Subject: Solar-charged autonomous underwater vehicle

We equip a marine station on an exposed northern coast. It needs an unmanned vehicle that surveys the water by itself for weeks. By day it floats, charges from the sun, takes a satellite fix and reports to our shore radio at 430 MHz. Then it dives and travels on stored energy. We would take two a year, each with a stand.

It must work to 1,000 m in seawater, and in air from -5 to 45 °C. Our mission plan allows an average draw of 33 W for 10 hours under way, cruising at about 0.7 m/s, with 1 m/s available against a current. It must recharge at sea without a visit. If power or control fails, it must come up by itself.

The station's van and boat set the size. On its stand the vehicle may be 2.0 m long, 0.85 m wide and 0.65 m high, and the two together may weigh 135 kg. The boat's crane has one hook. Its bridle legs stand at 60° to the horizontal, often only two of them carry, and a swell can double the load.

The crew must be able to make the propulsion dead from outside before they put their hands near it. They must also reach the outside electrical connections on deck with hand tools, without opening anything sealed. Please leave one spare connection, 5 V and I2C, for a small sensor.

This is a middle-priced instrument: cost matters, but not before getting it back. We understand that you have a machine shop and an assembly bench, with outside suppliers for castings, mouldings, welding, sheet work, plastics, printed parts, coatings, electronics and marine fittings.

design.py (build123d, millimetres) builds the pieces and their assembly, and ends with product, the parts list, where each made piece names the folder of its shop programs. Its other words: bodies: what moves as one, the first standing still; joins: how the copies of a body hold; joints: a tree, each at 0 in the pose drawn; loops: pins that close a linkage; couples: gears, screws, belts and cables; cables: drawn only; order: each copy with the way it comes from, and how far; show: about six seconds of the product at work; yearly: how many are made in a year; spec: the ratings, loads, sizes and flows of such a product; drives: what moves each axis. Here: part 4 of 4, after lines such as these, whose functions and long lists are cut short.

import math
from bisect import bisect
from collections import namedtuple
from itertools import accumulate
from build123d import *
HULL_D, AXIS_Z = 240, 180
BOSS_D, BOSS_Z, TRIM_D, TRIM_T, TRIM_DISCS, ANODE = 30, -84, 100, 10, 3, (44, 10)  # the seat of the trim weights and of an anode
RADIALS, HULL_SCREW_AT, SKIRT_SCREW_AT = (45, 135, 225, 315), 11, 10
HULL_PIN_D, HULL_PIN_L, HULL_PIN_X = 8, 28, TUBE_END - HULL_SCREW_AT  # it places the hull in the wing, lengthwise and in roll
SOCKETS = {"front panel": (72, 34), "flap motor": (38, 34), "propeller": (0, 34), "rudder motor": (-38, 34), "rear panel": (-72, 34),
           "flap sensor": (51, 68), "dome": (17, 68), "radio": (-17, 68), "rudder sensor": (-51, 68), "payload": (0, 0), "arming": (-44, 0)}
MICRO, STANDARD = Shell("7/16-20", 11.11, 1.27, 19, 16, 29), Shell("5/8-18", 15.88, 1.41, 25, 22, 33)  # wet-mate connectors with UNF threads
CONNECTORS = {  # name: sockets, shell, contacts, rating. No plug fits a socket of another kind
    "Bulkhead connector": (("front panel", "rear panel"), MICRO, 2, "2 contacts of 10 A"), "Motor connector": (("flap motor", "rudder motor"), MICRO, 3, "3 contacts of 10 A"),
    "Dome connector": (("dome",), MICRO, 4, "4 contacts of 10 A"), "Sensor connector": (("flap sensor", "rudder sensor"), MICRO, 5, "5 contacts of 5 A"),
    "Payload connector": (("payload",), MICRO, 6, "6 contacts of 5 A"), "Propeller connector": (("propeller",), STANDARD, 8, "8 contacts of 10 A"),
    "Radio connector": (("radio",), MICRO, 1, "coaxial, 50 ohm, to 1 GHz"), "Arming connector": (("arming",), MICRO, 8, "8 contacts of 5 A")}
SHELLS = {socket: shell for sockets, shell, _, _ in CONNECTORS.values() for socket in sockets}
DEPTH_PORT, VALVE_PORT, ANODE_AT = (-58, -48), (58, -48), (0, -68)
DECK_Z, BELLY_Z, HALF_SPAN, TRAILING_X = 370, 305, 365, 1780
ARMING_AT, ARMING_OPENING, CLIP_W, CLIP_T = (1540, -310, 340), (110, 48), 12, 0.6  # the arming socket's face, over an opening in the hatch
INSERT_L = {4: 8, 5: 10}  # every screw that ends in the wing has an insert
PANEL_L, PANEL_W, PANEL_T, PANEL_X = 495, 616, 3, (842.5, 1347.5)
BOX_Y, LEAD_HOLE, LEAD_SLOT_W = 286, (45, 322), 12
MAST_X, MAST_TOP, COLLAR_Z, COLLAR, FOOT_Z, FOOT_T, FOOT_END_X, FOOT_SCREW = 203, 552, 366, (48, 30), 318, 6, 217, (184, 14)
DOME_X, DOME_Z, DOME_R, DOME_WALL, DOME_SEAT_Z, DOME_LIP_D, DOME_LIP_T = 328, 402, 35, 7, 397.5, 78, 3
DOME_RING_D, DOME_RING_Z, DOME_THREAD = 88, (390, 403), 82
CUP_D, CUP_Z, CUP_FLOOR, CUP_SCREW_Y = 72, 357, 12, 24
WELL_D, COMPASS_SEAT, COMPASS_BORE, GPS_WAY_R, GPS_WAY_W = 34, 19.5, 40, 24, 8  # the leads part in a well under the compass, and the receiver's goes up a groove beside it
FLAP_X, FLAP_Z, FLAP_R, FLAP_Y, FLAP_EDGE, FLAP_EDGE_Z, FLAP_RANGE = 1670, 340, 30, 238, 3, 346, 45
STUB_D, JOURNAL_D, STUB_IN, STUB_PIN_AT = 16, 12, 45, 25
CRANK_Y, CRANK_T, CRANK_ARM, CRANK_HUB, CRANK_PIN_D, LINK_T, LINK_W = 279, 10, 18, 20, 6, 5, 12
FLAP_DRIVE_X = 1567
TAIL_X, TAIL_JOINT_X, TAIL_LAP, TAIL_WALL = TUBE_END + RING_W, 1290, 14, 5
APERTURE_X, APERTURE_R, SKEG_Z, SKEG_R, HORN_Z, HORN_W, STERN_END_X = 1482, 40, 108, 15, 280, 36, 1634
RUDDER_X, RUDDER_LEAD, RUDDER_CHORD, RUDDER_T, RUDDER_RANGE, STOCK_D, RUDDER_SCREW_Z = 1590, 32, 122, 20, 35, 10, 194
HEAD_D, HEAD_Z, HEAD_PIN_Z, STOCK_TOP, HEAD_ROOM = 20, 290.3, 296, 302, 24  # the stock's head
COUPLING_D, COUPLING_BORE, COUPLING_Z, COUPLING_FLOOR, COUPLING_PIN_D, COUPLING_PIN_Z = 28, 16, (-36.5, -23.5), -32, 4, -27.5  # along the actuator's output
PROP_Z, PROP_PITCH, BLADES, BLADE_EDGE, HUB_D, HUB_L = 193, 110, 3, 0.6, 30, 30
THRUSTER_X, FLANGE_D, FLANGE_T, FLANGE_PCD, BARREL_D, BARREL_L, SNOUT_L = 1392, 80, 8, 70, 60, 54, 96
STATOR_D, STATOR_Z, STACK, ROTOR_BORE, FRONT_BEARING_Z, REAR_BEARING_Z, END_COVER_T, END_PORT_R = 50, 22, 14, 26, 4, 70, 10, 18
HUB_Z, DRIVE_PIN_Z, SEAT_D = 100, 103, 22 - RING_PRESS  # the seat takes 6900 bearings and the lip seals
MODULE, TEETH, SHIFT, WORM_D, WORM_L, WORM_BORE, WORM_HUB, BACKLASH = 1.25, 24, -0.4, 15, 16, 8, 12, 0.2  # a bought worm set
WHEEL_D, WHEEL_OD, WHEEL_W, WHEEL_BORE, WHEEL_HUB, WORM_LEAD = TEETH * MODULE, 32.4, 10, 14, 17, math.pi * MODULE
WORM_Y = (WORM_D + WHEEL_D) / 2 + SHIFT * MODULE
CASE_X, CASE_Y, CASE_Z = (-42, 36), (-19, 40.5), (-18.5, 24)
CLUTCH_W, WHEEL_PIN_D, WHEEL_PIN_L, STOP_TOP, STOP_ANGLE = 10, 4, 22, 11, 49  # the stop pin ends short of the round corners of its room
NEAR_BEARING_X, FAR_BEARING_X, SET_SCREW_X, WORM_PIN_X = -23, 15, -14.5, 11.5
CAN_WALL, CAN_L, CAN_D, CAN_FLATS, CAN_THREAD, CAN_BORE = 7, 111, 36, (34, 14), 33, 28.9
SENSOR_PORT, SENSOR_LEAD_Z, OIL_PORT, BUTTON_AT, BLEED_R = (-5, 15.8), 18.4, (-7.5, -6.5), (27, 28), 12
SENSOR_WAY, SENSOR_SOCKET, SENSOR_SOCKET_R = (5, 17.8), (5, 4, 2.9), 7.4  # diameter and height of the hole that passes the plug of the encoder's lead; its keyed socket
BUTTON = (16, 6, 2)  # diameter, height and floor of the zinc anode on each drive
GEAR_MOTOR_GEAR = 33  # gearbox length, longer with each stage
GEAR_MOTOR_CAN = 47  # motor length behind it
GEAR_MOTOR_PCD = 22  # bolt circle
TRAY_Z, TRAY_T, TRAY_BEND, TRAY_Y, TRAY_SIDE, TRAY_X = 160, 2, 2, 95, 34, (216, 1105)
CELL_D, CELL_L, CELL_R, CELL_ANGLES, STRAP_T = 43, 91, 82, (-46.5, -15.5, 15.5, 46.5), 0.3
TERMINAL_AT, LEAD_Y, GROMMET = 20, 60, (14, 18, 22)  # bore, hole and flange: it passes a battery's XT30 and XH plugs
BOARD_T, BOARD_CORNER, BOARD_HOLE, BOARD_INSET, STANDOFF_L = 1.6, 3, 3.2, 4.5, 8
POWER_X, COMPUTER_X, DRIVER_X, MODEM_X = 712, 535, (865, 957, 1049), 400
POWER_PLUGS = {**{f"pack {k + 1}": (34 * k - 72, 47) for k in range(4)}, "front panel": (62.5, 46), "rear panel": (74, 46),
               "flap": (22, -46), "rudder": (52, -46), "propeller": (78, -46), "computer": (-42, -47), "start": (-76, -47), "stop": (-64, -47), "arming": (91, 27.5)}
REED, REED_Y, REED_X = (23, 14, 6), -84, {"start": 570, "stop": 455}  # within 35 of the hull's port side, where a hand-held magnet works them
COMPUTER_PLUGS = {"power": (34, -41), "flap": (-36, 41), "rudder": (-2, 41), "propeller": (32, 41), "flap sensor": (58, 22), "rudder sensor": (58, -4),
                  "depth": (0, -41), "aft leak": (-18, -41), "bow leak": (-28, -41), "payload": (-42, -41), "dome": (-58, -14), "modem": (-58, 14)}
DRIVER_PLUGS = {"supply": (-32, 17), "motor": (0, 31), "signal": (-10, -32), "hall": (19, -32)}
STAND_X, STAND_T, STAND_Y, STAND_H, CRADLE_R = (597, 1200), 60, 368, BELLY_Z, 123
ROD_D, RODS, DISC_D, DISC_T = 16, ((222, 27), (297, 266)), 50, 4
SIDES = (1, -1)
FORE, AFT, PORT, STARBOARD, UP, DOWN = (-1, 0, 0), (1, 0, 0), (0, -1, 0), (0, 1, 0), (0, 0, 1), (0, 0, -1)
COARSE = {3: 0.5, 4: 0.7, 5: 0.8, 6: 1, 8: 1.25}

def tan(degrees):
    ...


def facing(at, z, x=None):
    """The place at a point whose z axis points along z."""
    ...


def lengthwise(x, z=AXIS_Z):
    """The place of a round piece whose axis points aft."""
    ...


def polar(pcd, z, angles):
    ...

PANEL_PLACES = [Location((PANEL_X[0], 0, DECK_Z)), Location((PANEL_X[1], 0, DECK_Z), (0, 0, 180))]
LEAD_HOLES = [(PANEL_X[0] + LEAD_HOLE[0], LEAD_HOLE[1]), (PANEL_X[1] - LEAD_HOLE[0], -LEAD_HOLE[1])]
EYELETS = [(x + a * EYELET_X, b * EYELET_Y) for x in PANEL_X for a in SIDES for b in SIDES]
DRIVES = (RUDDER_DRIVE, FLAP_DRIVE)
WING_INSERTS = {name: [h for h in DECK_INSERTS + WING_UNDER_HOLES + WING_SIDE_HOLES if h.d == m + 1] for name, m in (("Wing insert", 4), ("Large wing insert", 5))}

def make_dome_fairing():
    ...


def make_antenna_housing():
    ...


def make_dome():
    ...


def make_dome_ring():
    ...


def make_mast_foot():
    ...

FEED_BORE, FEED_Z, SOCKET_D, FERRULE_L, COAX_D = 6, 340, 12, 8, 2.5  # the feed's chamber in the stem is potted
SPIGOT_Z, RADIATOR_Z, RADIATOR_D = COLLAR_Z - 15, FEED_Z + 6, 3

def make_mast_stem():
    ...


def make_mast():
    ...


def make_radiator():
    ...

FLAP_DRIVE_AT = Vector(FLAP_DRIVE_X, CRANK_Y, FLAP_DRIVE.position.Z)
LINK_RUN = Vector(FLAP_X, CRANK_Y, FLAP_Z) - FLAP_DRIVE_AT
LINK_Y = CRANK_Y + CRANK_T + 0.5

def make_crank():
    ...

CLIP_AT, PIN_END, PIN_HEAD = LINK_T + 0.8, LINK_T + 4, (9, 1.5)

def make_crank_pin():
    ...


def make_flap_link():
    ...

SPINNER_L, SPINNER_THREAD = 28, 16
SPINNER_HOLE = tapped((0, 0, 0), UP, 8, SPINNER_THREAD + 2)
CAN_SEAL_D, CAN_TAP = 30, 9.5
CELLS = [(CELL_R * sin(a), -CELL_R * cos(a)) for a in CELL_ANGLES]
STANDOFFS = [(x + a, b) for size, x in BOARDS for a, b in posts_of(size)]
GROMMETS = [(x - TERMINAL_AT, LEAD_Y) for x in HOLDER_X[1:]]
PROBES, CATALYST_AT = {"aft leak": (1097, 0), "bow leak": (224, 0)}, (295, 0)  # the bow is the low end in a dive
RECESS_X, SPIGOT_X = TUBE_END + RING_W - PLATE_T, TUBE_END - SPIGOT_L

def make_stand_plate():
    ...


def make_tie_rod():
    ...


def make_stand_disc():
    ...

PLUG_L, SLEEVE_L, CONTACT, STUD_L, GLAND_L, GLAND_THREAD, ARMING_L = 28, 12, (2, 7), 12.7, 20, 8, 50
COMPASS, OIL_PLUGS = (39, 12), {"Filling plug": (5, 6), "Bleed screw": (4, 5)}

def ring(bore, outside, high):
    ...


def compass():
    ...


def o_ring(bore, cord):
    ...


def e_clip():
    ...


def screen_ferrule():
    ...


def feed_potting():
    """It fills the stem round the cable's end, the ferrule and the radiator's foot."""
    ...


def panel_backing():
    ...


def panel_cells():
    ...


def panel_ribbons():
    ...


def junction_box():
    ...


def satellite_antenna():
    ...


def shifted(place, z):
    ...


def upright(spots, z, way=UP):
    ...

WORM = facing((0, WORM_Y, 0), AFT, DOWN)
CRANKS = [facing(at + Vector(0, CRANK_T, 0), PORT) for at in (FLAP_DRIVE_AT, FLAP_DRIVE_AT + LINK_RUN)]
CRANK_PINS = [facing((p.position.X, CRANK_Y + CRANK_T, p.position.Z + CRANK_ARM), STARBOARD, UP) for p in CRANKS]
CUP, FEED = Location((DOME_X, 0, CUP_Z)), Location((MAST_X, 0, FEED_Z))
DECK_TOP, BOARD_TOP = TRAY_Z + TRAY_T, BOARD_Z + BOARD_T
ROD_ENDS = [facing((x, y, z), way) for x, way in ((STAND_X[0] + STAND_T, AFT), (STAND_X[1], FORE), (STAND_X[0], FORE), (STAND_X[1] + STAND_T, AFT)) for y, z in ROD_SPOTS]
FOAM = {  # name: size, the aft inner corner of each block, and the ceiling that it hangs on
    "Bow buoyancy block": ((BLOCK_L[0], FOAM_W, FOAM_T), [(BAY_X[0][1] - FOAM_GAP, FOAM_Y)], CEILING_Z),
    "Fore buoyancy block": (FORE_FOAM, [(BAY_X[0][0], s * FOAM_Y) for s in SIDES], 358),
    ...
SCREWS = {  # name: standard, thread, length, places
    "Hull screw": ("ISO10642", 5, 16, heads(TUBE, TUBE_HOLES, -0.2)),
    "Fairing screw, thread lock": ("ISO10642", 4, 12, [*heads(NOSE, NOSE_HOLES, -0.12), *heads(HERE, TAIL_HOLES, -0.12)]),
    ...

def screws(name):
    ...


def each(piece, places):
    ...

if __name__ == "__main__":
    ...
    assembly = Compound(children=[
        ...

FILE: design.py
        *each(make_crank(), CRANKS),  # Crank
        *each(ring(1.8, 3, CRANK_HUB), [*(p * facing((-CRANK_HUB / 2, 0, CRANK_T / 2), AFT) for p in CRANKS), facing((RUDDER_X - HEAD_D / 2, 0, HEAD_PIN_Z), AFT)]),  # Cross pin
        *each(make_crank_pin(), CRANK_PINS),  # Crank pin
        facing((FLAP_DRIVE_X, LINK_Y, FLAP_DRIVE_AT.Z + CRANK_ARM), STARBOARD, LINK_RUN) * make_flap_link(),  # Flap link-1
        *each(e_clip(), [shifted(p, CLIP_AT + 0.05) * Rotation(0, 0, turn) for p, turn in zip(CRANK_PINS, (0, 180))]),  # Link clip

        *each(panel_backing(), PANEL_PLACES),  # Solar panel
        *each(panel_cells(), [shifted(p, PANEL_T - 0.4) for p in PANEL_PLACES]),  # Solar panel cells
        *each(panel_ribbons(), [shifted(p, PANEL_T - 0.1) for p in PANEL_PLACES]),  # Solar panel ribbons
        *each(junction_box(), [p * Location((0, BOX_Y, PANEL_T - 0.4)) for p in PANEL_PLACES]),  # Solar panel junction box
        *each(ring(5.3, 20, 1), upright(EYELETS, DECK_Z + PANEL_T - 0.4)),  # Panel washer
        *screws("Panel screw"),  # Panel screw
        make_dome_fairing(),  # Dome fairing-1
        *screws("Dome fairing screw"),  # Dome fairing screw
        *screws("Dome fairing tail screw"),  # Dome fairing tail screw
        CUP * make_antenna_housing(),  # Antenna housing-1
        *screws("Housing screw"),  # Housing screw
        shifted(CUP, COMPASS_SEAT) * compass(),  # Compass-1
        Location((DOME_X, 0, DOME_SEAT_Z - 8)) * satellite_antenna(),  # Satellite antenna-1
        Location((DOME_X, 0, DOME_SEAT_Z - 1)) * o_ring(70, 2.5),  # Dome O-ring-1
        Location((DOME_X, 0, DOME_SEAT_Z)) * make_dome(),  # Dome-1
        Location((DOME_X, 0, DOME_RING_Z[0])) * make_dome_ring(),  # Dome ring-1
        Location((0, 0, FOOT_Z)) * make_mast_foot(),  # Mast foot-1
        *screws("Foot screw"),  # Foot screw
        Location((MAST_X, 0, FOOT_Z + FOOT_T)) * make_mast_stem(),  # Mast stem-1
        Location((MAST_X, 0, COLLAR_Z)) * make_mast(),  # Mast-1
        Location((MAST_X, 0, RADIATOR_Z)) * make_radiator(),  # Radiator-1
        FEED * screen_ferrule(),  # Screen ferrule-1
        FEED * feed_potting(),  # Feed potting-1

        *each(make_stand_plate(), [lengthwise(x, 0) for x in STAND_X]),  # Stand plate
        *each(make_tie_rod(), [shifted(p, DISC_T) for p in ROD_ENDS[:4]]),  # Tie rod
        *each(make_stand_disc(), ROD_ENDS),  # Stand disc
        *screws("Stand screw"),  # Stand screw
    ])

# ---------------------------------------------------------------- the product
ALLOY, SHEET, STAINLESS, ACETAL = "aluminium 6061-T6", "aluminium 5052-H32", "stainless steel 316", "acetal (POM)"  # shafts and pins are turned from cold-drawn bar
YELLOW, RED, HARD, BRIGHT = "#f2d21f paint", "#d5200f paint", "dark grey anodised aluminium", "stainless steel"


def thread(d, pitch, start, end, male=False):
    return {"male": male, "d": d, "pitch": pitch, "from": list(start), "to": list(end)}


def about_z(d, pitch, z0, z1, male=False):
    return thread(d, pitch, (0, 0, z0), (0, 0, z1), male)


def made(material, finish, *threads):
    return {"material": material, "finish": finish, **({"threads": list(threads)} if threads else {})}


def bought(name, material, finish, grams=None, *threads):
    return {"bought": name, **made(material, finish, *threads), **({"grams": grams} if grams else {})}


MADE = {  # materials are chosen for this shop and for seawater
    "Hull tube": made(ALLOY, YELLOW), "Front closure": made(ALLOY, "aluminium"), "Rear closure": made(ALLOY, YELLOW), "Nose cap": made("PA12", RED),
    "Chassis": made(SHEET, "aluminium"), "Chassis bracket": made(ALLOY, "aluminium"), "Cell holder": made(ACETAL, "white plastic"),
    "Power board": made("FR4", "green"), "Computer board": made("FR4", "green"), "Driver board": made("FR4", "green"),
    "Tail cone": made("PA12", YELLOW), "Stern": made("PA12", YELLOW), "Thruster housing": made(ALLOY, HARD), "Thruster cover": made(ALLOY, HARD),
    "Propeller shaft": made(STAINLESS, BRIGHT, about_z(8, 1.25, HUB_Z + HUB_L, HUB_Z + HUB_L + SPINNER_THREAD, True)), "Propeller": made("PA12", RED),
    "Spinner": made(ACETAL, "black plastic", about_z(8, 1.25, 0, SPINNER_HOLE.tap_depth)), "Rudder": made("PA12", RED), "Rudder stock": made(STAINLESS, BRIGHT),
    "Rudder coupling": made("phosphor bronze", "bronze"), "Stock head": made(STAINLESS, BRIGHT), "Rudder shaft": made(STAINLESS, BRIGHT), "Actuator plate": made(SHEET, "aluminium"),
    "Actuator case": made(ALLOY, HARD, thread(CAN_THREAD, 1, (CASE_X[0], WORM_Y, 0), (CASE_X[0] + CAN_TAP, WORM_Y, 0))), "Actuator lid": made(ALLOY, HARD),
    "Motor can": made(ALLOY, HARD, about_z(CAN_THREAD, 1, 11, 17.2, True)),
    "Can plug": made(ALLOY, HARD), "Worm shaft": made(STAINLESS, BRIGHT),
    "Output shaft": made(STAINLESS, BRIGHT), "Wing": made("ABS", YELLOW), "Cross member": made(ALLOY, HARD), "Bow plate": made(SHEET, YELLOW),
    "Belly skin": made("ABS", YELLOW), "Hatch": made("ABS", YELLOW), "Lifting eye": made(STAINLESS, BRIGHT), "Fin": made(SHEET, YELLOW),
    "Saddle": made(ACETAL, "black plastic"), "Hull band": made(STAINLESS, YELLOW), "Flap": made("ABS", RED), "Flap shaft": made(STAINLESS, BRIGHT),
    "Flap pivot": made(STAINLESS, BRIGHT), "Pivot block": made(ACETAL, "white plastic"), "Crank cover": made(SHEET, YELLOW), "Pivot cover": made(SHEET, YELLOW),
    "Crank": made(STAINLESS, BRIGHT), "Crank pin": made(STAINLESS, BRIGHT), "Flap link": made("phosphor bronze", "bronze"), "Dome fairing": made("PA12", YELLOW),
    "Antenna housing": made(ALLOY, HARD, about_z(DOME_THREAD, 1, DOME_RING_Z[0] - 0.5 - CUP_Z, DOME_SEAT_Z - 2 - CUP_Z, True)), "Dome": made("acrylic", "clear"),
    "Dome ring": made(ALLOY, "aluminium", about_z(DOME_THREAD, 1, 0, 7)), "Mast foot": made(ALLOY, YELLOW, thread(12, 1, (MAST_X, 0, 0), (MAST_X, 0, FOOT_T))),
    "Mast stem": made(ALLOY, "aluminium", about_z(12, 1, -FOOT_T, -1.6, True)), "Mast": made("PA12", RED), "Radiator": made("brass C260", "brass"),
    "Stand plate": made("HDPE", "black plastic"), "Tie rod": made(ALLOY, "aluminium"), "Stand disc": made(ALLOY, "aluminium"),
}
UNF, GLAND = about_z(MICRO.thread, MICRO.pitch, 0, -STUD_L, True), about_z(10, 1, 0, -GLAND_THREAD, True)
PANEL = "solar panel 17 V 30 W, 616 x 495, frameless laminate"
PROP_MOTOR = "frameless brushless motor 50 x 14, bore 26, 12 V winding of 150 rpm/V, 0.42 N m, Hall sensors"
GEAR_MOTOR = "planetary gear motor 28 mm, long motor, 12 V, 70 rpm, 1.1 N m, 1.4 A"
WORM_SET = "worm gear set 24:1, module 1.25, centres 22: hardened and ground worm, throated bronze wheel"
PLUGS = dict(zip(CONNECTORS, ("Cable plug", "Motor plug", "Dome plug", "Sensor plug", "Dummy plug", "Propeller plug", "Radio plug", "Arming lead plug")))
FOAM_DENSITY = 0.4e-3
BOUGHT = {
    **{name: bought(f"{standard} M{m}x{length}", STAINLESS, BRIGHT) for name, (standard, m, length, _) in SCREWS.items()},
    **{name: bought(f"ORING {size}", "rubber NBR", "black rubber") for name, size in
       (("Hull O-ring", "212x3.5"), ("Thruster O-ring", "48.5x2"), ("Actuator O-ring", "27.5x1.5"), ("Lid O-ring", "31.5x1.5"), ("Plug O-ring", "27.5x1.5"), ("Dome O-ring", "70x2.5"))},
    **{f"{name} {part} ring": {"bought": f"BEARING {size}"} for name, size in (("Shaft bearing", "6900"), ("Lid bearing", "6001"), ("Worm bearing", "6901"), ("Worm end bearing", "608")) for part in ("inner", "outer")},
    **{name: bought(f"ISO2338 {d}x{length}", STAINLESS, BRIGHT) for name, d, length in (("Drive pin", 3, 20), ("Coupling pin", COUPLING_PIN_D, COUPLING_D), ("Hull pin", HULL_PIN_D, HULL_PIN_L))},
    "Stop pin": bought(f"hardened dowel pin ISO 8734 {WHEEL_PIN_D} x {WHEEL_PIN_L}", "bearing steel 100Cr6, hardened", "steel", 2.2),
    "Worm": bought(WORM_SET, "case-hardening steel 16MnCr5, hardened and ground", "steel", 19), "Worm wheel": bought(WORM_SET, "phosphor bronze", "bronze", 41),
    "Worm pin": bought("slotted spring pin ISO 8752 3 x 10", "spring steel", "steel", 0.4),
    "Tolerance ring": bought(f"tolerance ring {JOURNAL_D} x {WHEEL_BORE} x {CLUTCH_W}, as a slip clutch of 9 N m", "stainless spring steel 301", BRIGHT, 1),
    **{name: bought(f"sealing screw M{m} x {length}, with an O-ring under its head", STAINLESS, BRIGHT, 0.35 * m, about_z(m, COARSE[m], 0, -length, True)) for name, (m, length) in OIL_PLUGS.items()},
    **{name: bought(f"INSERT M{m}x{INSERT_L[m]}", STAINLESS, BRIGHT) for name, m in (("Wing insert", 4), ("Large wing insert", 5))},
    "Isolating bush": bought("insulating shoulder washer for M6, shank 8", "PA6-GF30", "black plastic", 0.4), "Band nut": bought("ISO7040 M6", STAINLESS, BRIGHT),
    "Cross pin": bought("slotted spring pin ISO 8752 3 x 20, stainless", STAINLESS, BRIGHT, 0.7),
    "Flap pin": bought("slotted spring pin ISO 8752 4 x 40, stainless", STAINLESS, BRIGHT, 2.6), "Link clip": bought("DIN6799 5", STAINLESS, BRIGHT),
    "Washer": bought("ISO7089 M6", STAINLESS, BRIGHT), "Panel washer": bought("penny washer M5, 20 x 1, stainless", STAINLESS, BRIGHT, 2.3),
    "Horn washer": bought("thick washer DIN 7349 M5, 15 x 2, stainless", STAINLESS, BRIGHT, 2.4),
    "Eye nut": bought("ISO7040 M6", STAINLESS, BRIGHT), "Bow nut": bought("ISO10511 M4", STAINLESS, BRIGHT), "Insert": bought("INSERT M4x8", STAINLESS, BRIGHT),
    "Standoff": {"bought": f"STANDOFF M3x{STANDOFF_L}"}, "Sensor magnet": bought("disc magnet N35H, 6 x 2.5, diametrically magnetised", "neodymium, nickel-plated", "nickel", 0.5),
    **{name: bought(f"wet-mate bulkhead connector {shell.name}, {rating}, 300 bar, with O-ring", STAINLESS, BRIGHT, 45 if shell is MICRO else 95,
                    about_z(shell.thread, shell.pitch, 0, -STUD_L, True), about_z(shell.sleeve, 1.5, 12, shell.length, True)) for name, (_, shell, _, rating) in CONNECTORS.items()},
    **{PLUGS[name]: bought(f"wet-mate keyed plug with locking sleeve, {rating}", "acetal sleeve on neoprene, brass contacts", "black plastic", 14 if shell is MICRO else 28,
                           about_z(shell.sleeve, 1.5, -SLEEVE_L, 0)) for name, (_, shell, _, rating) in CONNECTORS.items()},
    "Arming socket": bought("wet-mate in-line socket, 8 contacts of 5 A, 300 bar, moulded on its lead", "neoprene, brass contacts", "black rubber", 16, about_z(MICRO.sleeve, 1.5, -17, 0, True)),
    "Arming plug": bought("wet-mate keyed shorting plug with locking sleeve, 8 contacts of 5 A", "acetal sleeve on neoprene, brass contacts", "red plastic", 14, about_z(MICRO.sleeve, 1.5, -SLEEVE_L, 0)),
    "Socket clip": {**bought(f"spring tool clip for {MICRO.sleeve} mm, stainless", STAINLESS, BRIGHT, 3), "flexible": True},
    "Depth transducer": bought("pressure sensor 160 bar, proof 300 bar, 5 V, 7/16-20, with O-ring", STAINLESS, BRIGHT, 55, UNF),
    "Relief and vacuum valve": bought("relief valve 0.5 bar with vacuum port, 7/16-20, with O-ring", STAINLESS, BRIGHT, 40, UNF),
    "Trim weight": bought(f"stainless ballast disc {TRIM_D} x {TRIM_T}, plastic-coated", STAINLESS, "grey plastic", 615),
    "Anode": bought("zinc disc anode 44 x 10", "zinc", "zinc", 100), "Drive anode": bought(f"zinc button anode {BUTTON[0]} x {BUTTON[1]}", "zinc", "zinc", 7),
    "Battery": bought("NiMH battery 9.6 V 18 Ah, eight M cells 43 x 91 with welded straps, thermal fuse, 10k thermistor and heater foil of 5 W at 17 V, leads with XT30 and XH plugs", "nickel-metal hydride cells", "#2c6e49 plastic", 3250),
    "Grommet": bought(f"rubber grommet, bore {GROMMET[0]}, for a hole of {GROMMET[1]} in {TRAY_T} mm sheet", "rubber EPDM", "black rubber", 1.1),
    "Compass": bought("potted magnetic compass module 39 x 12 with pitch and roll sensor, 5 V, serial", "polyurethane", "blue plastic", 18),
    "Radio modem": bought("UHF radio modem module 5 V 1 W", "FR4", "blue", 80),
    "Reed switch": bought("reed proximity switch 23 x 14 x 6, normally open, self-adhesive", "PBT", "black plastic", 4),
    "Leak probe": bought("push-in leak probe, two electrodes", "TPE", "blue plastic", 6),
    "Catalyst and desiccant": bought("hydrogen catalyst and desiccant cartridge 70 x 30 x 16", "ABS", "white plastic", 35),
    "Propeller motor stator": bought(PROP_MOTOR, "laminated silicon steel", "steel", 69), "Propeller motor windings": bought(PROP_MOTOR, "copper, potted", "copper", 45),
    "Propeller motor rotor": bought(PROP_MOTOR, "steel ring with neodymium magnets", "nickel", 49),
    "Propeller shaft seal": bought("rotary shaft seal 10 x 22 x 7, type A, nbr", "rubber NBR", "black rubber", 4.6),
    "Output shaft seal": bought("rotary shaft seal 12 x 22 x 6, type A, nbr", "rubber NBR", "black rubber", 4),
    "Rudder bush": bought("flanged plain bush 10 x 12 x 10, flange 18, plastic", "filled pa6 with solid lubricant", "light grey plastic", 0.7),
    "Gear motor": bought(GEAR_MOTOR, "zinc steel", "grey zinc steel", 110),
    "Gear motor gearbox": bought(GEAR_MOTOR, "steel and zinc", "steel", 85.8, *(thread(3, 0.5, p, (*p[:2], -5)) for p in polar(GEAR_MOTOR_PCD, 0, RADIALS))),
    "Gear motor shaft": bought(GEAR_MOTOR, "steel C45", "steel", 5.3),
    "Angle encoder": bought("absolute magnetic encoder module, 20 mm, 12 bit, 5 V, with a keyed socket", "FR4", "green", 2),
    **{name: bought(f"potted cable gland M10x1 for {d} mm cable, 300 bar, with O-ring", ALLOY, "red anodised aluminium", 8, GLAND) for name, d in (("Penetrator", 4), ("Thruster penetrator", 6))},
    "Compensator": bought("oil pressure compensator M10x1, 10 ml, rolling diaphragm, sprung to 0.2 bar, with O-ring", ACETAL, "black plastic", 30, GLAND),
    **{name: bought(f"syntactic buoyancy block, 400 kg/m3, 1000 m, {length} x {width} x {high}, faced with 1 mm foam tape", "epoxy with glass microspheres", "#e9e4d0 plastic", round(length * width * high * FOAM_DENSITY))
       for name, ((length, width, high), *_) in FOAM.items()},
    "Band liner": bought("ribbed EPDM clamp liner 25 x 3, cut to length", "rubber EPDM", "black rubber", 28),
    "Solar panel": bought(PANEL, "stainless backing in encapsulant", "#9aa0b0 plastic", 2750), "Solar panel cells": bought(PANEL, "silicon", "#1f2c52 plastic", 170),
    "Solar panel ribbons": bought(PANEL, "tinned copper", "tin", 10), "Solar panel junction box": bought(PANEL, "potted polyurethane", "black plastic", 35),

    "Satellite antenna": bought("GPS receiver with its patch antenna, 48 mm, 5 V 0.3 W, serial", "ASA", "dark grey plastic", 50),
    "Screen ferrule": bought(f"slit solder ferrule for the screen of {COAX_D} mm coaxial cable", "brass, tinned", "tin", 1.3),
    "Feed potting": bought("marine potting resin, poured", "polyurethane resin", "black plastic", 2),
}


def n(name, *numbers):
    return [f"{name}-{k}" for k in numbers or (1,)]


def upto(name, count):
    return n(name, *range(1, count + 1))


def way(place, local=UP):
    """A direction of a placed piece, in the product's frame."""
    return [round(v, 4) for v in (place * Location(local)).position - place.position]


def put(copies, source, travel, **more):
    return {"put": copies, "from": list(source), "travel": travel, **more}


def stretch(copies):  # O-rings are stretched on, and grommets squeezed in
    return {"put": copies, "in_place": "opened"}


def drive_in(name, *numbers):
    """The steps that drive screws, one for each direction."""
    _, m, length, places = SCREWS[name]
    ways = {}
    for k in numbers or range(1, len(places) + 1):
        ways.setdefault(tuple(way(places[k - 1])), []).append(f"{name}-{k}")
    return [put(copies, source, length + 2 * m) for source, copies in ways.items()]


def bearing(name, k):
    return n(f"{name} inner ring", k) + n(f"{name} outer ring", k)


def group(name, first, *others):
    return {"group": name, "steps": [{"put": first}, *others]}


SHAFTS = ("Rudder shaft-1", "Output shaft-1")


def actuator_steps(k, name):
    """No gland turns on a lead that is fast inside: the motor's leads are soldered before it goes into its can, and the encoder's is plugged in through the open chamber after its gland is tight."""
    drive, a, b = DRIVES[k - 1], 2 * k - 1, 2 * k
    fore, aft, up, down, beside = (way(drive, v) for v in (FORE, AFT, UP, DOWN, PORT))
    return [group(f"{name} worm", n("Worm shaft", k), put(bearing("Worm bearing", k), fore, 10), put(n("Worm", k), aft, 35), put(n("Worm pin", k), down, 15)),
            group(f"{name} plug", n("Can plug", k), stretch(n("Plug O-ring", k)), put(n("Penetrator", b), fore, 12)),
            group(f"{name} motor", n("Motor can", k), stretch(n("Actuator O-ring", k)), put(n("Gear motor", k) + n("Gear motor gearbox", k) + n("Gear motor shaft", k), fore, 126),
                  *drive_in("Motor screw", *range(4 * k - 3, 4 * k + 1)), put([f"@{name} plug"], fore, 20), *drive_in("Plug screw", a, b)),
            group(f"{name} lid", n("Actuator lid", k), stretch(n("Lid O-ring", k)), put(bearing("Lid bearing", k), up, 12), put(n("Output shaft seal", k), down, 10)),
            group(f"{name} output", [SHAFTS[k - 1]], put(n("Stop pin", k), beside, 28), put(bearing("Shaft bearing", k), up, 10), put(n("Sensor magnet", k), up, 6),
                  put(n("Tolerance ring", k), down, 42), put(n("Worm wheel", k), down, 45), put([f"@{name} lid"], down, 35)),
            group(f"{name} actuator", n("Actuator case", k), put(n("Angle encoder", k), down, 45), put(n("Penetrator", a), fore, 12), put(bearing("Worm end bearing", k), fore, 70),
                  put([f"@{name} output"], down, 40), *drive_in("Lid screw", *range(4 * k - 3, 4 * k + 1)),
                  put([f"@{name} worm"], fore, 68, lead=round(WORM_LEAD, 3), at=list((drive * WORM).position)), put([f"@{name} motor"], fore, 35), put(n("Worm set screw", k), down, 25),
                  put(n("Compensator", k), fore, 12), put(n("Drive anode", k), down, 10), *drive_in("Drive anode screw", k),
                  put(n("Bleed screw", k), fore, 10), put(n("Filling plug", k), down, 10))]


def actuator_joins(k):  # the inner rings on the worm's shaft and in the thruster sit size on size against a shoulder
    return [*joined("glue", f"Actuator case-{k}", f"Angle encoder-{k}"), *joined("press", f"Actuator lid-{k}", f"Lid bearing outer ring-{k}", f"Output shaft seal-{k}"),
            *joined("press", f"Worm shaft-{k}", f"Worm bearing inner ring-{k}", f"Worm pin-{k}"), *joined("press", f"Worm wheel-{k}", f"Tolerance ring-{k}"),
            *joined("press", SHAFTS[k - 1], f"Lid bearing inner ring-{k}", f"Shaft bearing inner ring-{k}", f"Stop pin-{k}", f"Tolerance ring-{k}"), *joined("glue", SHAFTS[k - 1], f"Sensor magnet-{k}"),
            *joined("press", f"Crank-{k}", f"Crank pin-{k}", f"Cross pin-{k}")]


def joined(how, host, *others):
    return [[other, host, how] for other in others]


def output_body(k):
    return [SHAFTS[k - 1], *(c for name in ("Worm wheel", "Tolerance ring", "Stop pin", "Sensor magnet", "Lid bearing inner ring", "Shaft bearing inner ring") for c in n(name, k))]


def crank_set(k):
    return [c for name in ("Crank", "Crank pin", "Cross pin", "Link clip") for c in n(name, k)]


def worm_body(k):
    return [c for name in ("Worm shaft", "Worm", "Worm pin", "Worm set screw", "Gear motor shaft", "Worm bearing inner ring", "Worm end bearing inner ring") for c in n(name, k)]


def hinge(name, on, at, axis, reach=None):
    return {"name": name, "type": "hinge", "on": on, "moves": name, "at": list(at), "axis": list(axis), **({"range": [-reach, reach]} if reach else {})}


def cable(d, finish, *corners):
    """A cable on the hull along straight runs, with bends of three and a half diameters."""
    spots = [Vector(c) for c in corners]
    runs = [(b - a).normalized() for a, b in zip(spots, spots[1:])]
    through = [(spots[0], runs[0])]
    for spot, before, after in zip(spots[1:], runs, runs[1:]):
        back = 3.5 * d * tan(before.get_angle(after) / 2)
        through += [(spot - before * back, before), (spot + after * back, after)]
    return {"d": d, "finish": finish, "through": [["hull", [round(v, 1) for v in p], [round(v, 3) for v in t]] for p, t in (*through, (spots[-1], runs[-1]))]}


def outside(socket, d, riser, *onward):
    """From a plug on the rear closure, up through the tail's roof at riser, and on inside the wing."""
    y, z = SOCKETS[socket]
    return cable(d, "black rubber", (TAIL_X + SHELLS[socket].length + PLUG_L, y, AXIS_Z + z), (riser[0], y, AXIS_Z + z), (*riser, 283), *onward)


def inside(socket, d, finish, x, y, z=BOARD_TOP):
    """From a bulkhead connector, forward over the boards, and down to a plug."""
    start = (SOCKETS[socket][0], AXIS_Z + SOCKETS[socket][1])
    return cable(d, finish, (TAIL_X - STUD_L, *start), (min(x + 70, RECESS_X - 10), *start), (x, y, start[1]), (x, y, z))


def jumper(d, finish, a, b, z, lane=None):
    """Between two plugs on the chassis, along a lane at height z."""
    a, b = ((*p, BOARD_TOP)[:3] for p in (a, b))
    ahead = math.copysign(min(45, abs(b[0] - a[0]) / 3), b[0] - a[0])
    return cable(d, finish, a, (*a[:2], z), *([(a[0] + ahead, lane, z), (b[0] - ahead, lane, z)] if lane else []), (*b[:2], z), b)


def plug(x, plugs, name):
    return x + plugs[name][0], plugs[name][1]


def panel_lead(k):
    """From the wing's hollow up through the deck to a junction box."""
    (x, y), s = LEAD_HOLES[k], SIDES[k]
    return [(x, y, 311), (x, y, DECK_Z + 20), (PANEL_X[k] + s * 12, y + s * 6, DECK_Z + 14), (PANEL_X[k], s * (BOX_Y + 14), DECK_Z + 11)]


def on_drive(k, x, y, z):
    return tuple((DRIVES[k] * Location((x, y, z))).position)


MOTOR_BACK_X = NEAR_BEARING_X - CAN_WALL - GEAR_MOTOR_GEAR - GEAR_MOTOR_CAN
MOTOR_LEAD_X, SENSOR_LEAD_X, MODULE_PLUG_Z = MOTOR_BACK_X - 11, CASE_X[0] + GLAND_THREAD, BOARD_TOP + 7
DRIVER_OF = dict(zip(("flap", "rudder", "propeller"), DRIVER_X))
GLAND_Z, PROP_SOCKET_Z = PROP_Z + END_PORT_R, AXIS_Z + SOCKETS["propeller"][1]
CUP_GLAND, WELL_Z, GPS_LEAD_X = (DOME_X, 0, CUP_Z + GLAND_THREAD), CUP_Z + CUP_FLOOR + 3.5, DOME_X + GPS_WAY_R - 2.2

# Rails. Solar: two panels, 17 V, 3.5 A, or ashore a charger of 17 V that limits at 2.5 A, each through a fast 3 A fuse and a blocking diode; for each battery a charge switch with a trickle
# resistor across it. If the bus passes 14.6 V, as when a battery goes open, a cut-out opens all four switches without the controller.
# Keep: 5 V, 10 mA, from the sun or the bus, whichever is higher. It feeds only the charge controller, which reads each battery's current, volts and thermistor, ends each charge by
# temperature and counted amp-hours, sheds the logic when the cells are low, and starts it again when the sun has filled them.
# Heat: the batteries' foils, 20 W at 17 V, from the panels or the shore charger by a 2 A fuse and a switch, which the charge controller closes while the cells are below 3 C.
# Bus: four batteries, 9.6 V, each behind a 15 A fuse and diodes; any one of them bears the whole peak of 13 A.
# Their nickel-metal hydride cells work between 20 and 80%, where they give 415 Wh and don't gas; they charge at 0.2 C at most, only between 0 and 45 C, and trickle at under 30 mA.
# Logic: 5 V, 0.4 A, from the bus by a 1 A fuse and a latching relay. A magnet at the "start" reed switch sets the relay, and at the "stop" switch resets it: then logic and drives stay off, whatever sun and controller do.
# Each sensor's 5 V has a resettable fuse of its own; those of the encoders and the depth transducer also have a resistor that holds a short to 0.37 A.
# Drive: 9.6 V, 12.5 A, from the bus by a 15 A fuse, a switch that the computer opens on a leak, depth, low volts or its watchdog, and the arming plug; fuses of 10, 2 and 2 A guard its branches. The firmware is no part of this design.
# Behind the switch, this supply runs out by "arming", through the arming plug under the wing and back, on three contacts and three cores of 0.34 mm2 each way: without the plug no drive turns.
# The other two contacts are the shore charger's, whose lead goes in the plug's place.
# Propeller motor (6.6 A, limited to 9.5) and its Hall sensors: driver board 3, by the "propeller" connector. Rudder and flap motors (1.1 A, limited to 1.5): driver boards 2 and 1, "rudder motor" and "flap motor".
# Angle encoders: computer, by "rudder sensor" and "flap sensor". Compass and GPS receiver, both under the dome and far from the cells: computer, by "dome" (5 V, ground and a serial line each).
# Depth transducer, two leak probes and modem: computer, each by its own plug; the modem's antenna by the coaxial "radio"; "payload" is spare, 5 V and I2C. The worms hold without brakes.
# Each outside cable is bought moulded to its plug, water-blocked, and its bare end is potted in a gland, the mast's stem or a panel's junction box.
# The rudder's motor and sensor plugs and their sockets are marked red, the flap's white, as they are alike; the marks aren't drawn.
# Panels, dome and mast are potted on the bench. A cord draws each lead, plug first, through the closed wing to the opening over the tail, and it comes out the same way; the other leads lie behind the hatch.
CABLES = [
    outside("front panel", 4, (1266, 16), (1266, 16, 324), (1020, 16, 324), (960, 16, 311), (LEAD_HOLES[0][0], 16, 311), *panel_lead(0)),
    outside("rear panel", 4, (1270, -18), (1270, -18, 311), (LEAD_HOLES[1][0], -18, 311), *panel_lead(1)),
    outside("dome", 4, (1246, 7), (1246, 7, 324), (420, 7, 324), (DOME_X, 0, 318), CUP_GLAND),
    cable(2, "grey plastic", CUP_GLAND, (DOME_X, 0, CUP_Z + COMPASS_SEAT)),
    cable(2, "grey plastic", CUP_GLAND, (DOME_X, 0, WELL_Z), (GPS_LEAD_X, 0, WELL_Z), (GPS_LEAD_X, 0, DOME_SEAT_Z - 8)),
    outside("arming", 5, (1281, -23), (1281, -23, 320), (1345, -15, 320), (1402, -15, 320), (1402, ARMING_AT[1], 313), (1446, ARMING_AT[1], 313), (1474, *ARMING_AT[1:]), (ARMING_AT[0] - ARMING_L, *ARMING_AT[1:])),
    outside("radio", COAX_D, (1246, -7), (1246, -7, 324), (420, -7, 324), (330, -5, 309.3), (MAST_X, 0, 309.3), (MAST_X, 0, RADIATOR_Z)),
    outside("rudder motor", 4, (1277, -3), (1277, -3, 342), (1370, -3, 342), (1410, *on_drive(0, 0, WORM_Y, 0)[1:]), on_drive(0, MOTOR_LEAD_X, WORM_Y, 0)),
    outside("rudder sensor", 4, (1255, -19), (1255, -19, 348), (1420, -19, 348), (1480, *on_drive(0, 0, *SENSOR_PORT)[1:]), on_drive(0, SENSOR_LEAD_X, *SENSOR_PORT)),
    outside("flap motor", 4, (1277, 7), (1277, 7, 331), (1398, 7, 331), (1398, 60, 331), (1391, *on_drive(1, 0, WORM_Y, 0)[1:]), on_drive(1, MOTOR_LEAD_X, WORM_Y, 0)),
    outside("flap sensor", 4, (1255, 22), (1255, 22, 317.5), (1340, 14, 317.5), (1410, 14, 317.5), (1410, *on_drive(1, 0, *SENSOR_PORT)[1:]), on_drive(1, SENSOR_LEAD_X, *SENSOR_PORT)),
    cable(6, "black rubber", (TAIL_X + STANDARD.length + PLUG_L, 0, PROP_SOCKET_Z), (1262, 0, PROP_SOCKET_Z), (1262, 0, 85), (1306, 0, 85), (1306, 0, GLAND_Z),
          (THRUSTER_X + STATOR_Z - 5.2, 0, GLAND_Z)),  # the loop lets the tail draw 200 aft, clear of the stand, and bare the plugs
    *(cable(1.5, colour, on_drive(k, MOTOR_LEAD_X, WORM_Y, s), on_drive(k, MOTOR_BACK_X - 5, WORM_Y, 9 * s)) for k in (0, 1) for s, colour in zip(SIDES, ("red plastic", "black plastic"))),
    *(cable(2, "grey plastic", on_drive(k, SENSOR_LEAD_X, *SENSOR_PORT), *(on_drive(k, x, SENSOR_PORT[0], SENSOR_LEAD_Z) for x in (SENSOR_LEAD_X + 5, -9)), on_drive(k, -SENSOR_SOCKET[0] / 2, 0.6 - SENSOR_SOCKET_R, SENSOR_LEAD_Z)) for k in (0, 1)),
    *(inside(name, 4, "red plastic", *plug(POWER_X, POWER_PLUGS, name)) for name in ("front panel", "rear panel")),
    *(inside(f"{name} motor", 4, "white plastic", *plug(DRIVER_OF[name], DRIVER_PLUGS, "motor")) for name in ("flap", "rudder")),
    inside("propeller", 5, "white plastic", *plug(DRIVER_OF["propeller"], DRIVER_PLUGS, "motor")),
    cable(2.5, "grey plastic", (TAIL_X - STUD_L, -3, 212), (1125, -3, 212), (*plug(DRIVER_OF["propeller"], DRIVER_PLUGS, "hall"), 204), (*plug(DRIVER_OF["propeller"], DRIVER_PLUGS, "hall"), BOARD_TOP)),
    *(inside(name, 3, "grey plastic", *plug(COMPUTER_X, COMPUTER_PLUGS, name)) for name in ("flap sensor", "rudder sensor", "dome")),
    cable(3, "grey plastic", (TAIL_X - STUD_L, 0, AXIS_Z), (1130, 0, AXIS_Z), (1100, -12, 240), (*plug(COMPUTER_X, COMPUTER_PLUGS, "payload"), 240), (*plug(COMPUTER_X, COMPUTER_PLUGS, "payload"), BOARD_TOP)),
    cable(4, "red plastic", *((x, SOCKETS["arming"][0], AXIS_Z) for x in (TAIL_X - STUD_L, 1130)), (1100, -26, 231), (*plug(POWER_X, POWER_PLUGS, "arming"), 231), (*plug(POWER_X, POWER_PLUGS, "arming"), BOARD_TOP)),
    inside("radio", 3, "black plastic", MODEM_X + 20, -25, MODULE_PLUG_Z),
    *(jumper(5, "red plastic", (*at, AXIS_Z + CELLS[-1][1] + CELL_D / 2 + 7), plug(POWER_X, POWER_PLUGS, f"pack {k + 1}"), z, lane) for k, (at, z, lane) in enumerate(zip(GROMMETS, (196, 204, 196, 204), (72, None, None, 72)))),
    *(jumper(4, "red plastic", plug(POWER_X, POWER_PLUGS, name), plug(x, DRIVER_PLUGS, "supply"), z) for (name, x), z in zip(DRIVER_OF.items(), (196, 202, 208))),
    *(jumper(3, "grey plastic", plug(COMPUTER_X, COMPUTER_PLUGS, name), plug(x, DRIVER_PLUGS, "signal"), z) for (name, x), z in zip(DRIVER_OF.items(), (222, 228, 234))),
    jumper(4, "grey plastic", plug(COMPUTER_X, COMPUTER_PLUGS, "power"), plug(POWER_X, POWER_PLUGS, "computer"), 196),
    *(jumper(2, "black plastic", (x, REED_Y, DECK_TOP + REED[2]), plug(POWER_X, POWER_PLUGS, name), z) for (name, x), z in zip(REED_X.items(), (210, 215))),
    *(jumper(2, "blue plastic", plug(COMPUTER_X, COMPUTER_PLUGS, name), (*at, DECK_TOP + 5), 188, -72) for name, at in PROBES.items()),
    cable(2.5, "blue plastic", (TAIL_X - STUD_L, DEPTH_PORT[0], AXIS_Z + DEPTH_PORT[1]), (1122, DEPTH_PORT[0], AXIS_Z + DEPTH_PORT[1]), (1122, DEPTH_PORT[0], 193), (600, DEPTH_PORT[0], 193),
          (*plug(COMPUTER_X, COMPUTER_PLUGS, "depth"), 193), (*plug(COMPUTER_X, COMPUTER_PLUGS, "depth"), BOARD_TOP)),
    jumper(4, "grey plastic", plug(COMPUTER_X, COMPUTER_PLUGS, "modem"), (MODEM_X + 42, 0, MODULE_PLUG_Z), 193),
]

FOAM_COPIES = [copy for name, (_, corners, _) in FOAM.items() for copy in upto(name, len(corners))]
SOCKET_COPIES, PLUG_COPIES = ([copy for name, (ports, *_) in CONNECTORS.items() for copy in upto(names.get(name, name), len(ports))] for names in ({}, PLUGS))
INSERT_COPIES = {f"{name}-{k}": tuple(-v for v in h.along) for name, holes in WING_INSERTS.items() for k, h in enumerate(holes, 1)}
# Each drive is closed first, then filled with oil under vacuum until its compensator stands at half stroke, and its bleed screw and filling plug go in; the oil isn't drawn
ORDER = [
    *actuator_steps(1, "rudder"), *actuator_steps(2, "flap"),
    group("propeller shaft", n("Propeller shaft"), put(n("Propeller motor rotor"), FORE, 40), put(bearing("Shaft bearing", 3), FORE, 12), put(bearing("Shaft bearing", 4), AFT, 80)),
    group("thruster cover", n("Thruster cover"), stretch(n("Thruster O-ring")), put(n("Thruster penetrator"), FORE, 12), put(n("Drive anode", 3), FORE, 10), *drive_in("Drive anode screw", 3)),
    group("thruster", n("Thruster housing"), put(n("Propeller motor stator") + n("Propeller motor windings"), FORE, 45), put(["@propeller shaft"], FORE, 150), put(["@thruster cover"], FORE, 15),
          *drive_in("Thruster cover screw"), put(n("Propeller shaft seal"), AFT, 60), put(n("Compensator", 3), FORE, 12), put(n("Bleed screw", 3), FORE, 10)),
    group("stock", n("Rudder stock"), put(n("Stock head"), UP, 15), put(n("Cross pin", 3), AFT, 25)),
    group("tail", n("Stern"), put(upto("Insert", 3), FORE, 125), put(n("Tail cone"), FORE, 20), put(["@thruster"], FORE, 370), *drive_in("Thruster screw"), put(n("Drive pin"), PORT, 25), put(n("Propeller"), AFT, 48), put(n("Spinner"), AFT, 20),
          put(n("Rudder bush", 1), UP, 14), put(n("Rudder bush", 2), UP, 30), put(n("Rudder"), AFT, 80), put(["@stock"], UP, 220), *drive_in("Rudder screw, thread lock")),
    group("chassis", n("Chassis"), put(upto("Standoff", len(STANDOFFS)), DOWN, 12), stretch(upto("Grommet", 4))),
    group("electronics", n("Rear closure"), stretch(n("Hull O-ring", 3, 4)), put(SOCKET_COPIES + n("Depth transducer") + n("Relief and vacuum valve") + n("Anode"), AFT, 35), *drive_in("Anode screw"),
          put(n("Chassis bracket", 1, 2), FORE, 10), *drive_in("Bracket screw, thread lock"), put(["@chassis"], FORE, 100), *drive_in("Chassis screw, thread lock"),
          *(step for k in range(5, 0, -1) for step in (put(n("Cell holder", k), FORE, 200 * k), *drive_in("Holder screw", 2 * k - 1, 2 * k), *([put(n("Battery", k - 1), FORE, 200 * k)] if k > 1 else []))),
          put(n("Leak probe", 1, 2), UP, 95), put(n("Catalyst and desiccant") + n("Reed switch", 1, 2), UP, 40),
          put(n("Power board") + n("Computer board") + upto("Driver board", 3) + n("Radio modem"), UP, 40), *drive_in("Board screw")),
    group("front closure", n("Front closure"), stretch(n("Hull O-ring", 1, 2)), *(put([disc], FORE, 10) for disc in upto("Trim weight", TRIM_DISCS)), put(n("Anode", 2), FORE, 10), *drive_in("Trim screw")),
    group("hull", n("Hull tube"), put(n("Hull pin"), UP, 15), put(["@electronics"], AFT, 950), put(["@front closure"], FORE, 50), *drive_in("Hull screw"), put(n("Nose cap"), FORE, 70),
          *drive_in("Fairing screw, thread lock", 1, 2, 3, 4)),
    *(group(f"crank {k}", n("Crank", k), put(n("Crank pin", k), PORT, 22)) for k in (1, 2)),
    group("rudder drive", ["@rudder actuator"], put(n("Rudder coupling"), DOWN, 14), put(n("Coupling pin"), PORT, 32), put(n("Coupling set screw, thread lock"), AFT, 20)),
    group("flap drive", ["@flap actuator"], put(["@crank 1"], STARBOARD, 20), put(n("Cross pin", 1), AFT, 25)),
    group("flap", n("Flap"), put(n("Flap shaft"), STARBOARD, 50), put(n("Flap pivot"), PORT, 50), put(n("Flap pin", 1, 2), DOWN, 55), put(n("Pivot block", 1), STARBOARD, 45), put(n("Pivot block", 2), PORT, 25),
          put(["@crank 2"], STARBOARD, 14), put(n("Cross pin", 2), AFT, 25)),
    group("dome", n("Antenna housing"), put(n("Penetrator", 5), DOWN, 12), put(n("Compass"), UP, 32), put(n("Satellite antenna"), UP, 12), stretch(n("Dome O-ring")), put(n("Dome"), UP, 20), put(n("Dome ring"), UP, 50)),
    group("dome fairing", n("Dome fairing"), put(["@dome"], UP, 60), *drive_in("Housing screw")),
    group("whip", n("Mast"), put(n("Radiator"), DOWN, 200)),
    group("mast", n("Mast foot"), put(n("Mast stem"), UP, 12), put(n("Screen ferrule"), UP, 38), put(["@whip"], UP, 25), {"put": n("Feed potting"), "in_place": "poured"}),
    group("wing", n("Wing"), *(put([c for c, w in INSERT_COPIES.items() if w == side], side, 55) for side in (UP, DOWN, PORT, STARBOARD)),
          put(FOAM_COPIES, DOWN, 70), put(n("Socket clip"), DOWN, 60), *drive_in("Clip screw"), put(n("Arming socket"), DOWN, 50),
          put(n("Cross member", 1, 2), DOWN, 15), *drive_in("Rib screw"), put(n("Belly skin"), DOWN, 8), put(n("Bow plate"), DOWN, 8),
          *drive_in("Bow tip screw"), *drive_in("Bow screw"), put(upto("Bow nut", 4), DOWN, 10), put(n("Lifting eye", 1, 3), STARBOARD, 60), put(n("Lifting eye", 2, 4), PORT, 60),
          put(n("Washer", *range(5, 13)), UP, 12), *drive_in("Eye screw"), put(upto("Eye nut", 8), DOWN, 12),
          put(n("Actuator plate"), UP, 8), *drive_in("Plate screw"), put(["@rudder drive"], DOWN, 70), put(["@flap drive"], DOWN, 70), *drive_in("Actuator screw"), put(["@flap"], UP, 70),
          {"put": n("Flap link"), "path": [[0, PIN_END - 0.2, 0], [0, 0, -5], [-42, 0, 0], [0, 0, -60]]}, put(n("Link clip", 1), DOWN, 50), put(n("Link clip", 2), UP, 20),
          put(n("Crank cover") + n("Pivot cover"), UP, 8), *drive_in("Pivot screw"), *drive_in("Cover screw"), put(n("Hatch"), DOWN, 20), *drive_in("Hatch screw"),
          put(n("Fin", 1), STARBOARD, 10), put(n("Fin", 2), PORT, 10), *drive_in("Side screw"),
          put(["@dome fairing"], UP, 20), *drive_in("Dome fairing screw"), *drive_in("Dome fairing tail screw"),
          put(["@mast"], UP, 12), *drive_in("Foot screw")),
    group("stand", n("Stand plate", 1), put(n("Stand disc", 9, 10, 11, 12), FORE, 10), put(n("Stand disc", 1, 2, 3, 4), AFT, 10), put(upto("Tie rod", 4), AFT, 10), *drive_in("Stand screw", 1, 2, 3, 4),
          put(n("Stand disc", 5, 6, 7, 8), AFT, 10), put(n("Stand plate", 2), AFT, 10), put(n("Stand disc", 13, 14, 15, 16), AFT, 10), *drive_in("Stand screw", 5, 6, 7, 8)),
    *(group(f"band {k}", n("Hull band", k), put(n("Band liner", k), UP, 250)) for k in (1, 2)),
    {"put": ["@hull"]}, put(n("Saddle", 1, 2), UP, 50), put(["@wing"], UP, 200), put(upto("Isolating bush", 4), UP, 70), put(upto("Washer", 4), UP, 60), put(upto("Band screw", 4), UP, 100),
    put(["@band 1", "@band 2"], DOWN, 250), put(n("Washer", 13, 14, 15, 16), DOWN, 20), put(upto("Band nut", 4), DOWN, 20),
    *(put([c for part in ("", " cells", " ribbons", " junction box") for c in n("Solar panel" + part, k)], UP, 40) for k in (1, 2)), put(upto("Panel washer", 8), UP, 10), *drive_in("Panel screw"),
    put(["@stand"], DOWN, 260), put(PLUG_COPIES, AFT, 20), put(["@tail"], AFT, 620), *drive_in("Fairing screw, thread lock", 5, 6, 7, 8),
    put(n("Horn washer", 1, 2), DOWN, 10), *drive_in("Horn screw"), {"put": n("Arming plug"), "path": [[14, 0, 0], [0, 0, -60]]},
]

product = {
    "name": "Solar-charged autonomous underwater vehicle",
    "yearly": 2,
    "pieces": {**{name: {"folder": name.lower().replace(" ", "_"), **piece} for name, piece in MADE.items()}, **BOUGHT},
    "bodies": {"hull": n("Hull tube"),
               "propeller": [c for name in ("Propeller", "Propeller shaft", "Propeller motor rotor", "Drive pin", "Spinner") for c in n(name)] + n("Shaft bearing inner ring", 3, 4),
               "rudder": n("Rudder") + n("Rudder stock") + n("Rudder screw, thread lock") + n("Stock head") + n("Cross pin", 3) + n("Rudder coupling") + n("Coupling pin") + n("Coupling set screw, thread lock") + output_body(1),
               "rudder worm": worm_body(1),
               "flap": n("Flap") + n("Flap shaft") + n("Flap pivot") + n("Flap pin", 1, 2) + crank_set(2),
               "flap crank": output_body(2) + crank_set(1), "flap link": n("Flap link"), "flap worm": worm_body(2)},
    "joins": [*actuator_joins(1), *actuator_joins(2), *joined("press", "Chassis-1", *upto("Standoff", len(STANDOFFS)), *n("Leak probe", 1, 2)),
              *joined("glue", "Chassis-1", "Catalyst and desiccant-1", *n("Reed switch", 1, 2)),  # self-adhesive; the cartridge on hook-and-loop tape, so that it can be changed
              *([f"Solar panel {part}-{k}", f"Solar panel{on}-{k}", "glue"] for k in (1, 2) for part, on in (("cells", ""), ("ribbons", " cells"), ("junction box", ""))),  # each panel is bought laminated as one
              *joined("glue", "Stern-1", "Tail cone-1"), *joined("glue", "Thruster housing-1", "Propeller motor stator-1"),
              *joined("press", "Stern-1", *n("Rudder bush", 1, 2), *upto("Insert", 3)), *joined("press", "Wing-1", *INSERT_COPIES),  # the inserts are knurled, and pressed in hot
              *joined("press", "Thruster housing-1", "Propeller shaft seal-1", "Shaft bearing outer ring-4"), *joined("press", "Thruster cover-1", "Shaft bearing outer ring-3"),
              *joined("press", "Propeller shaft-1", "Drive pin-1", *n("Shaft bearing inner ring", 3, 4)), *joined("glue", "Propeller shaft-1", "Propeller motor rotor-1"),
              *joined("glue", "Wing-1", *FOAM_COPIES, "Belly skin-1"),  # the blocks hang on their foam tape, which takes up the deck's expansion
              ["Arming socket-1", "Socket clip-1", "clamp"], ["Cross pin-3", "Stock head-1", "press"], ["Hull pin-1", "Hull tube-1", "press"], ["Flap pin-1", "Flap shaft-1", "press"], ["Flap pin-2", "Flap pivot-1", "press"],
              *joined("glue", "Mast-1", "Radiator-1", "Mast stem-1"), ["Screen ferrule-1", "Mast stem-1", "press"], ["Feed potting-1", "Mast stem-1", "glue"], *joined("glue", "Antenna housing-1", "Satellite antenna-1", "Compass-1"),
              *([f"Band liner-{k}", f"Hull band-{k}", "glue"] for k in (1, 2)), *([f"Band liner-{k}", "Hull tube-1", "clamp"] for k in (1, 2)),
              *(["Belly skin-1", plate, "rests"] for plate in n("Stand plate", 1, 2))],
    "joints": [hinge("propeller", "hull", (THRUSTER_X, 0, PROP_Z), AFT), hinge("rudder", "hull", (RUDDER_X, 0, HORN_Z), UP, RUDDER_RANGE),
               hinge("flap", "hull", (FLAP_X, 0, FLAP_Z), PORT, FLAP_RANGE), hinge("flap crank", "hull", FLAP_DRIVE_AT, PORT),
               hinge("flap link", "flap", CRANK_PINS[1].position, PORT), *(hinge(f"{name} worm", "hull", on_drive(k, 0, WORM_Y, 0), AFT) for k, name in enumerate(("rudder", "flap")))],
    "loops": [{"between": ["flap link", "flap crank"], "at": list(CRANK_PINS[0].position), "axis": PORT}],
    "couples": [{"follows": f"{name} worm", "drive": drive, "ratio": TEETH, "between": [f"Worm-{k}", f"Worm wheel-{k}"]} for k, name, drive in ((1, "rudder", "rudder"), (2, "flap", "flap crank"))],
    "drives": [{"joint": "propeller", "by": ["Propeller motor stator-1", "Propeller motor rotor-1"], "rated": 0.42, "peak": 0.6, "speed": 6336},  # the peak is a limit of 9.5 A, held by the computer through the driver's shunt
               # 0.87 N m at 1.1 A through 24:1 at 24% (worm, seal, link and journals at their worst), the peak at 1.5 A; 56 rpm at the batteries' 9.6 V
               *({"joint": name, "by": [f"Gear motor-{k}", f"Gear motor shaft-{k}"], "rated": 5, "peak": 7, "speed": 14} for k, name in ((1, "rudder"), (2, "flap")))],
    "cables": CABLES,
    "order": ORDER,
    "show": [{"move": {"propeller": 1080, "flap": -35}, "seconds": 1.5, "steady": True}, {"move": {"propeller": 2160, "rudder": 35}, "seconds": 1.5, "steady": True},
             {"move": {"propeller": 3600, "rudder": -35, "flap": 45}, "seconds": 2, "steady": True}, {"move": {"propeller": 4680, "rudder": 0, "flap": 0}, "seconds": 1.5, "steady": True}],
    "spec": {"size": [TRAILING_X, 2 * STAND_Y, MAST_TOP], "grams": 90000 + 21500,
             "depth_m": 1000, "volts": 9.6, "watts": 33, "run_hours": 10, "use": "outdoor, wet, seawater", "celsius": [-5, 45], "ambient": 35},
}
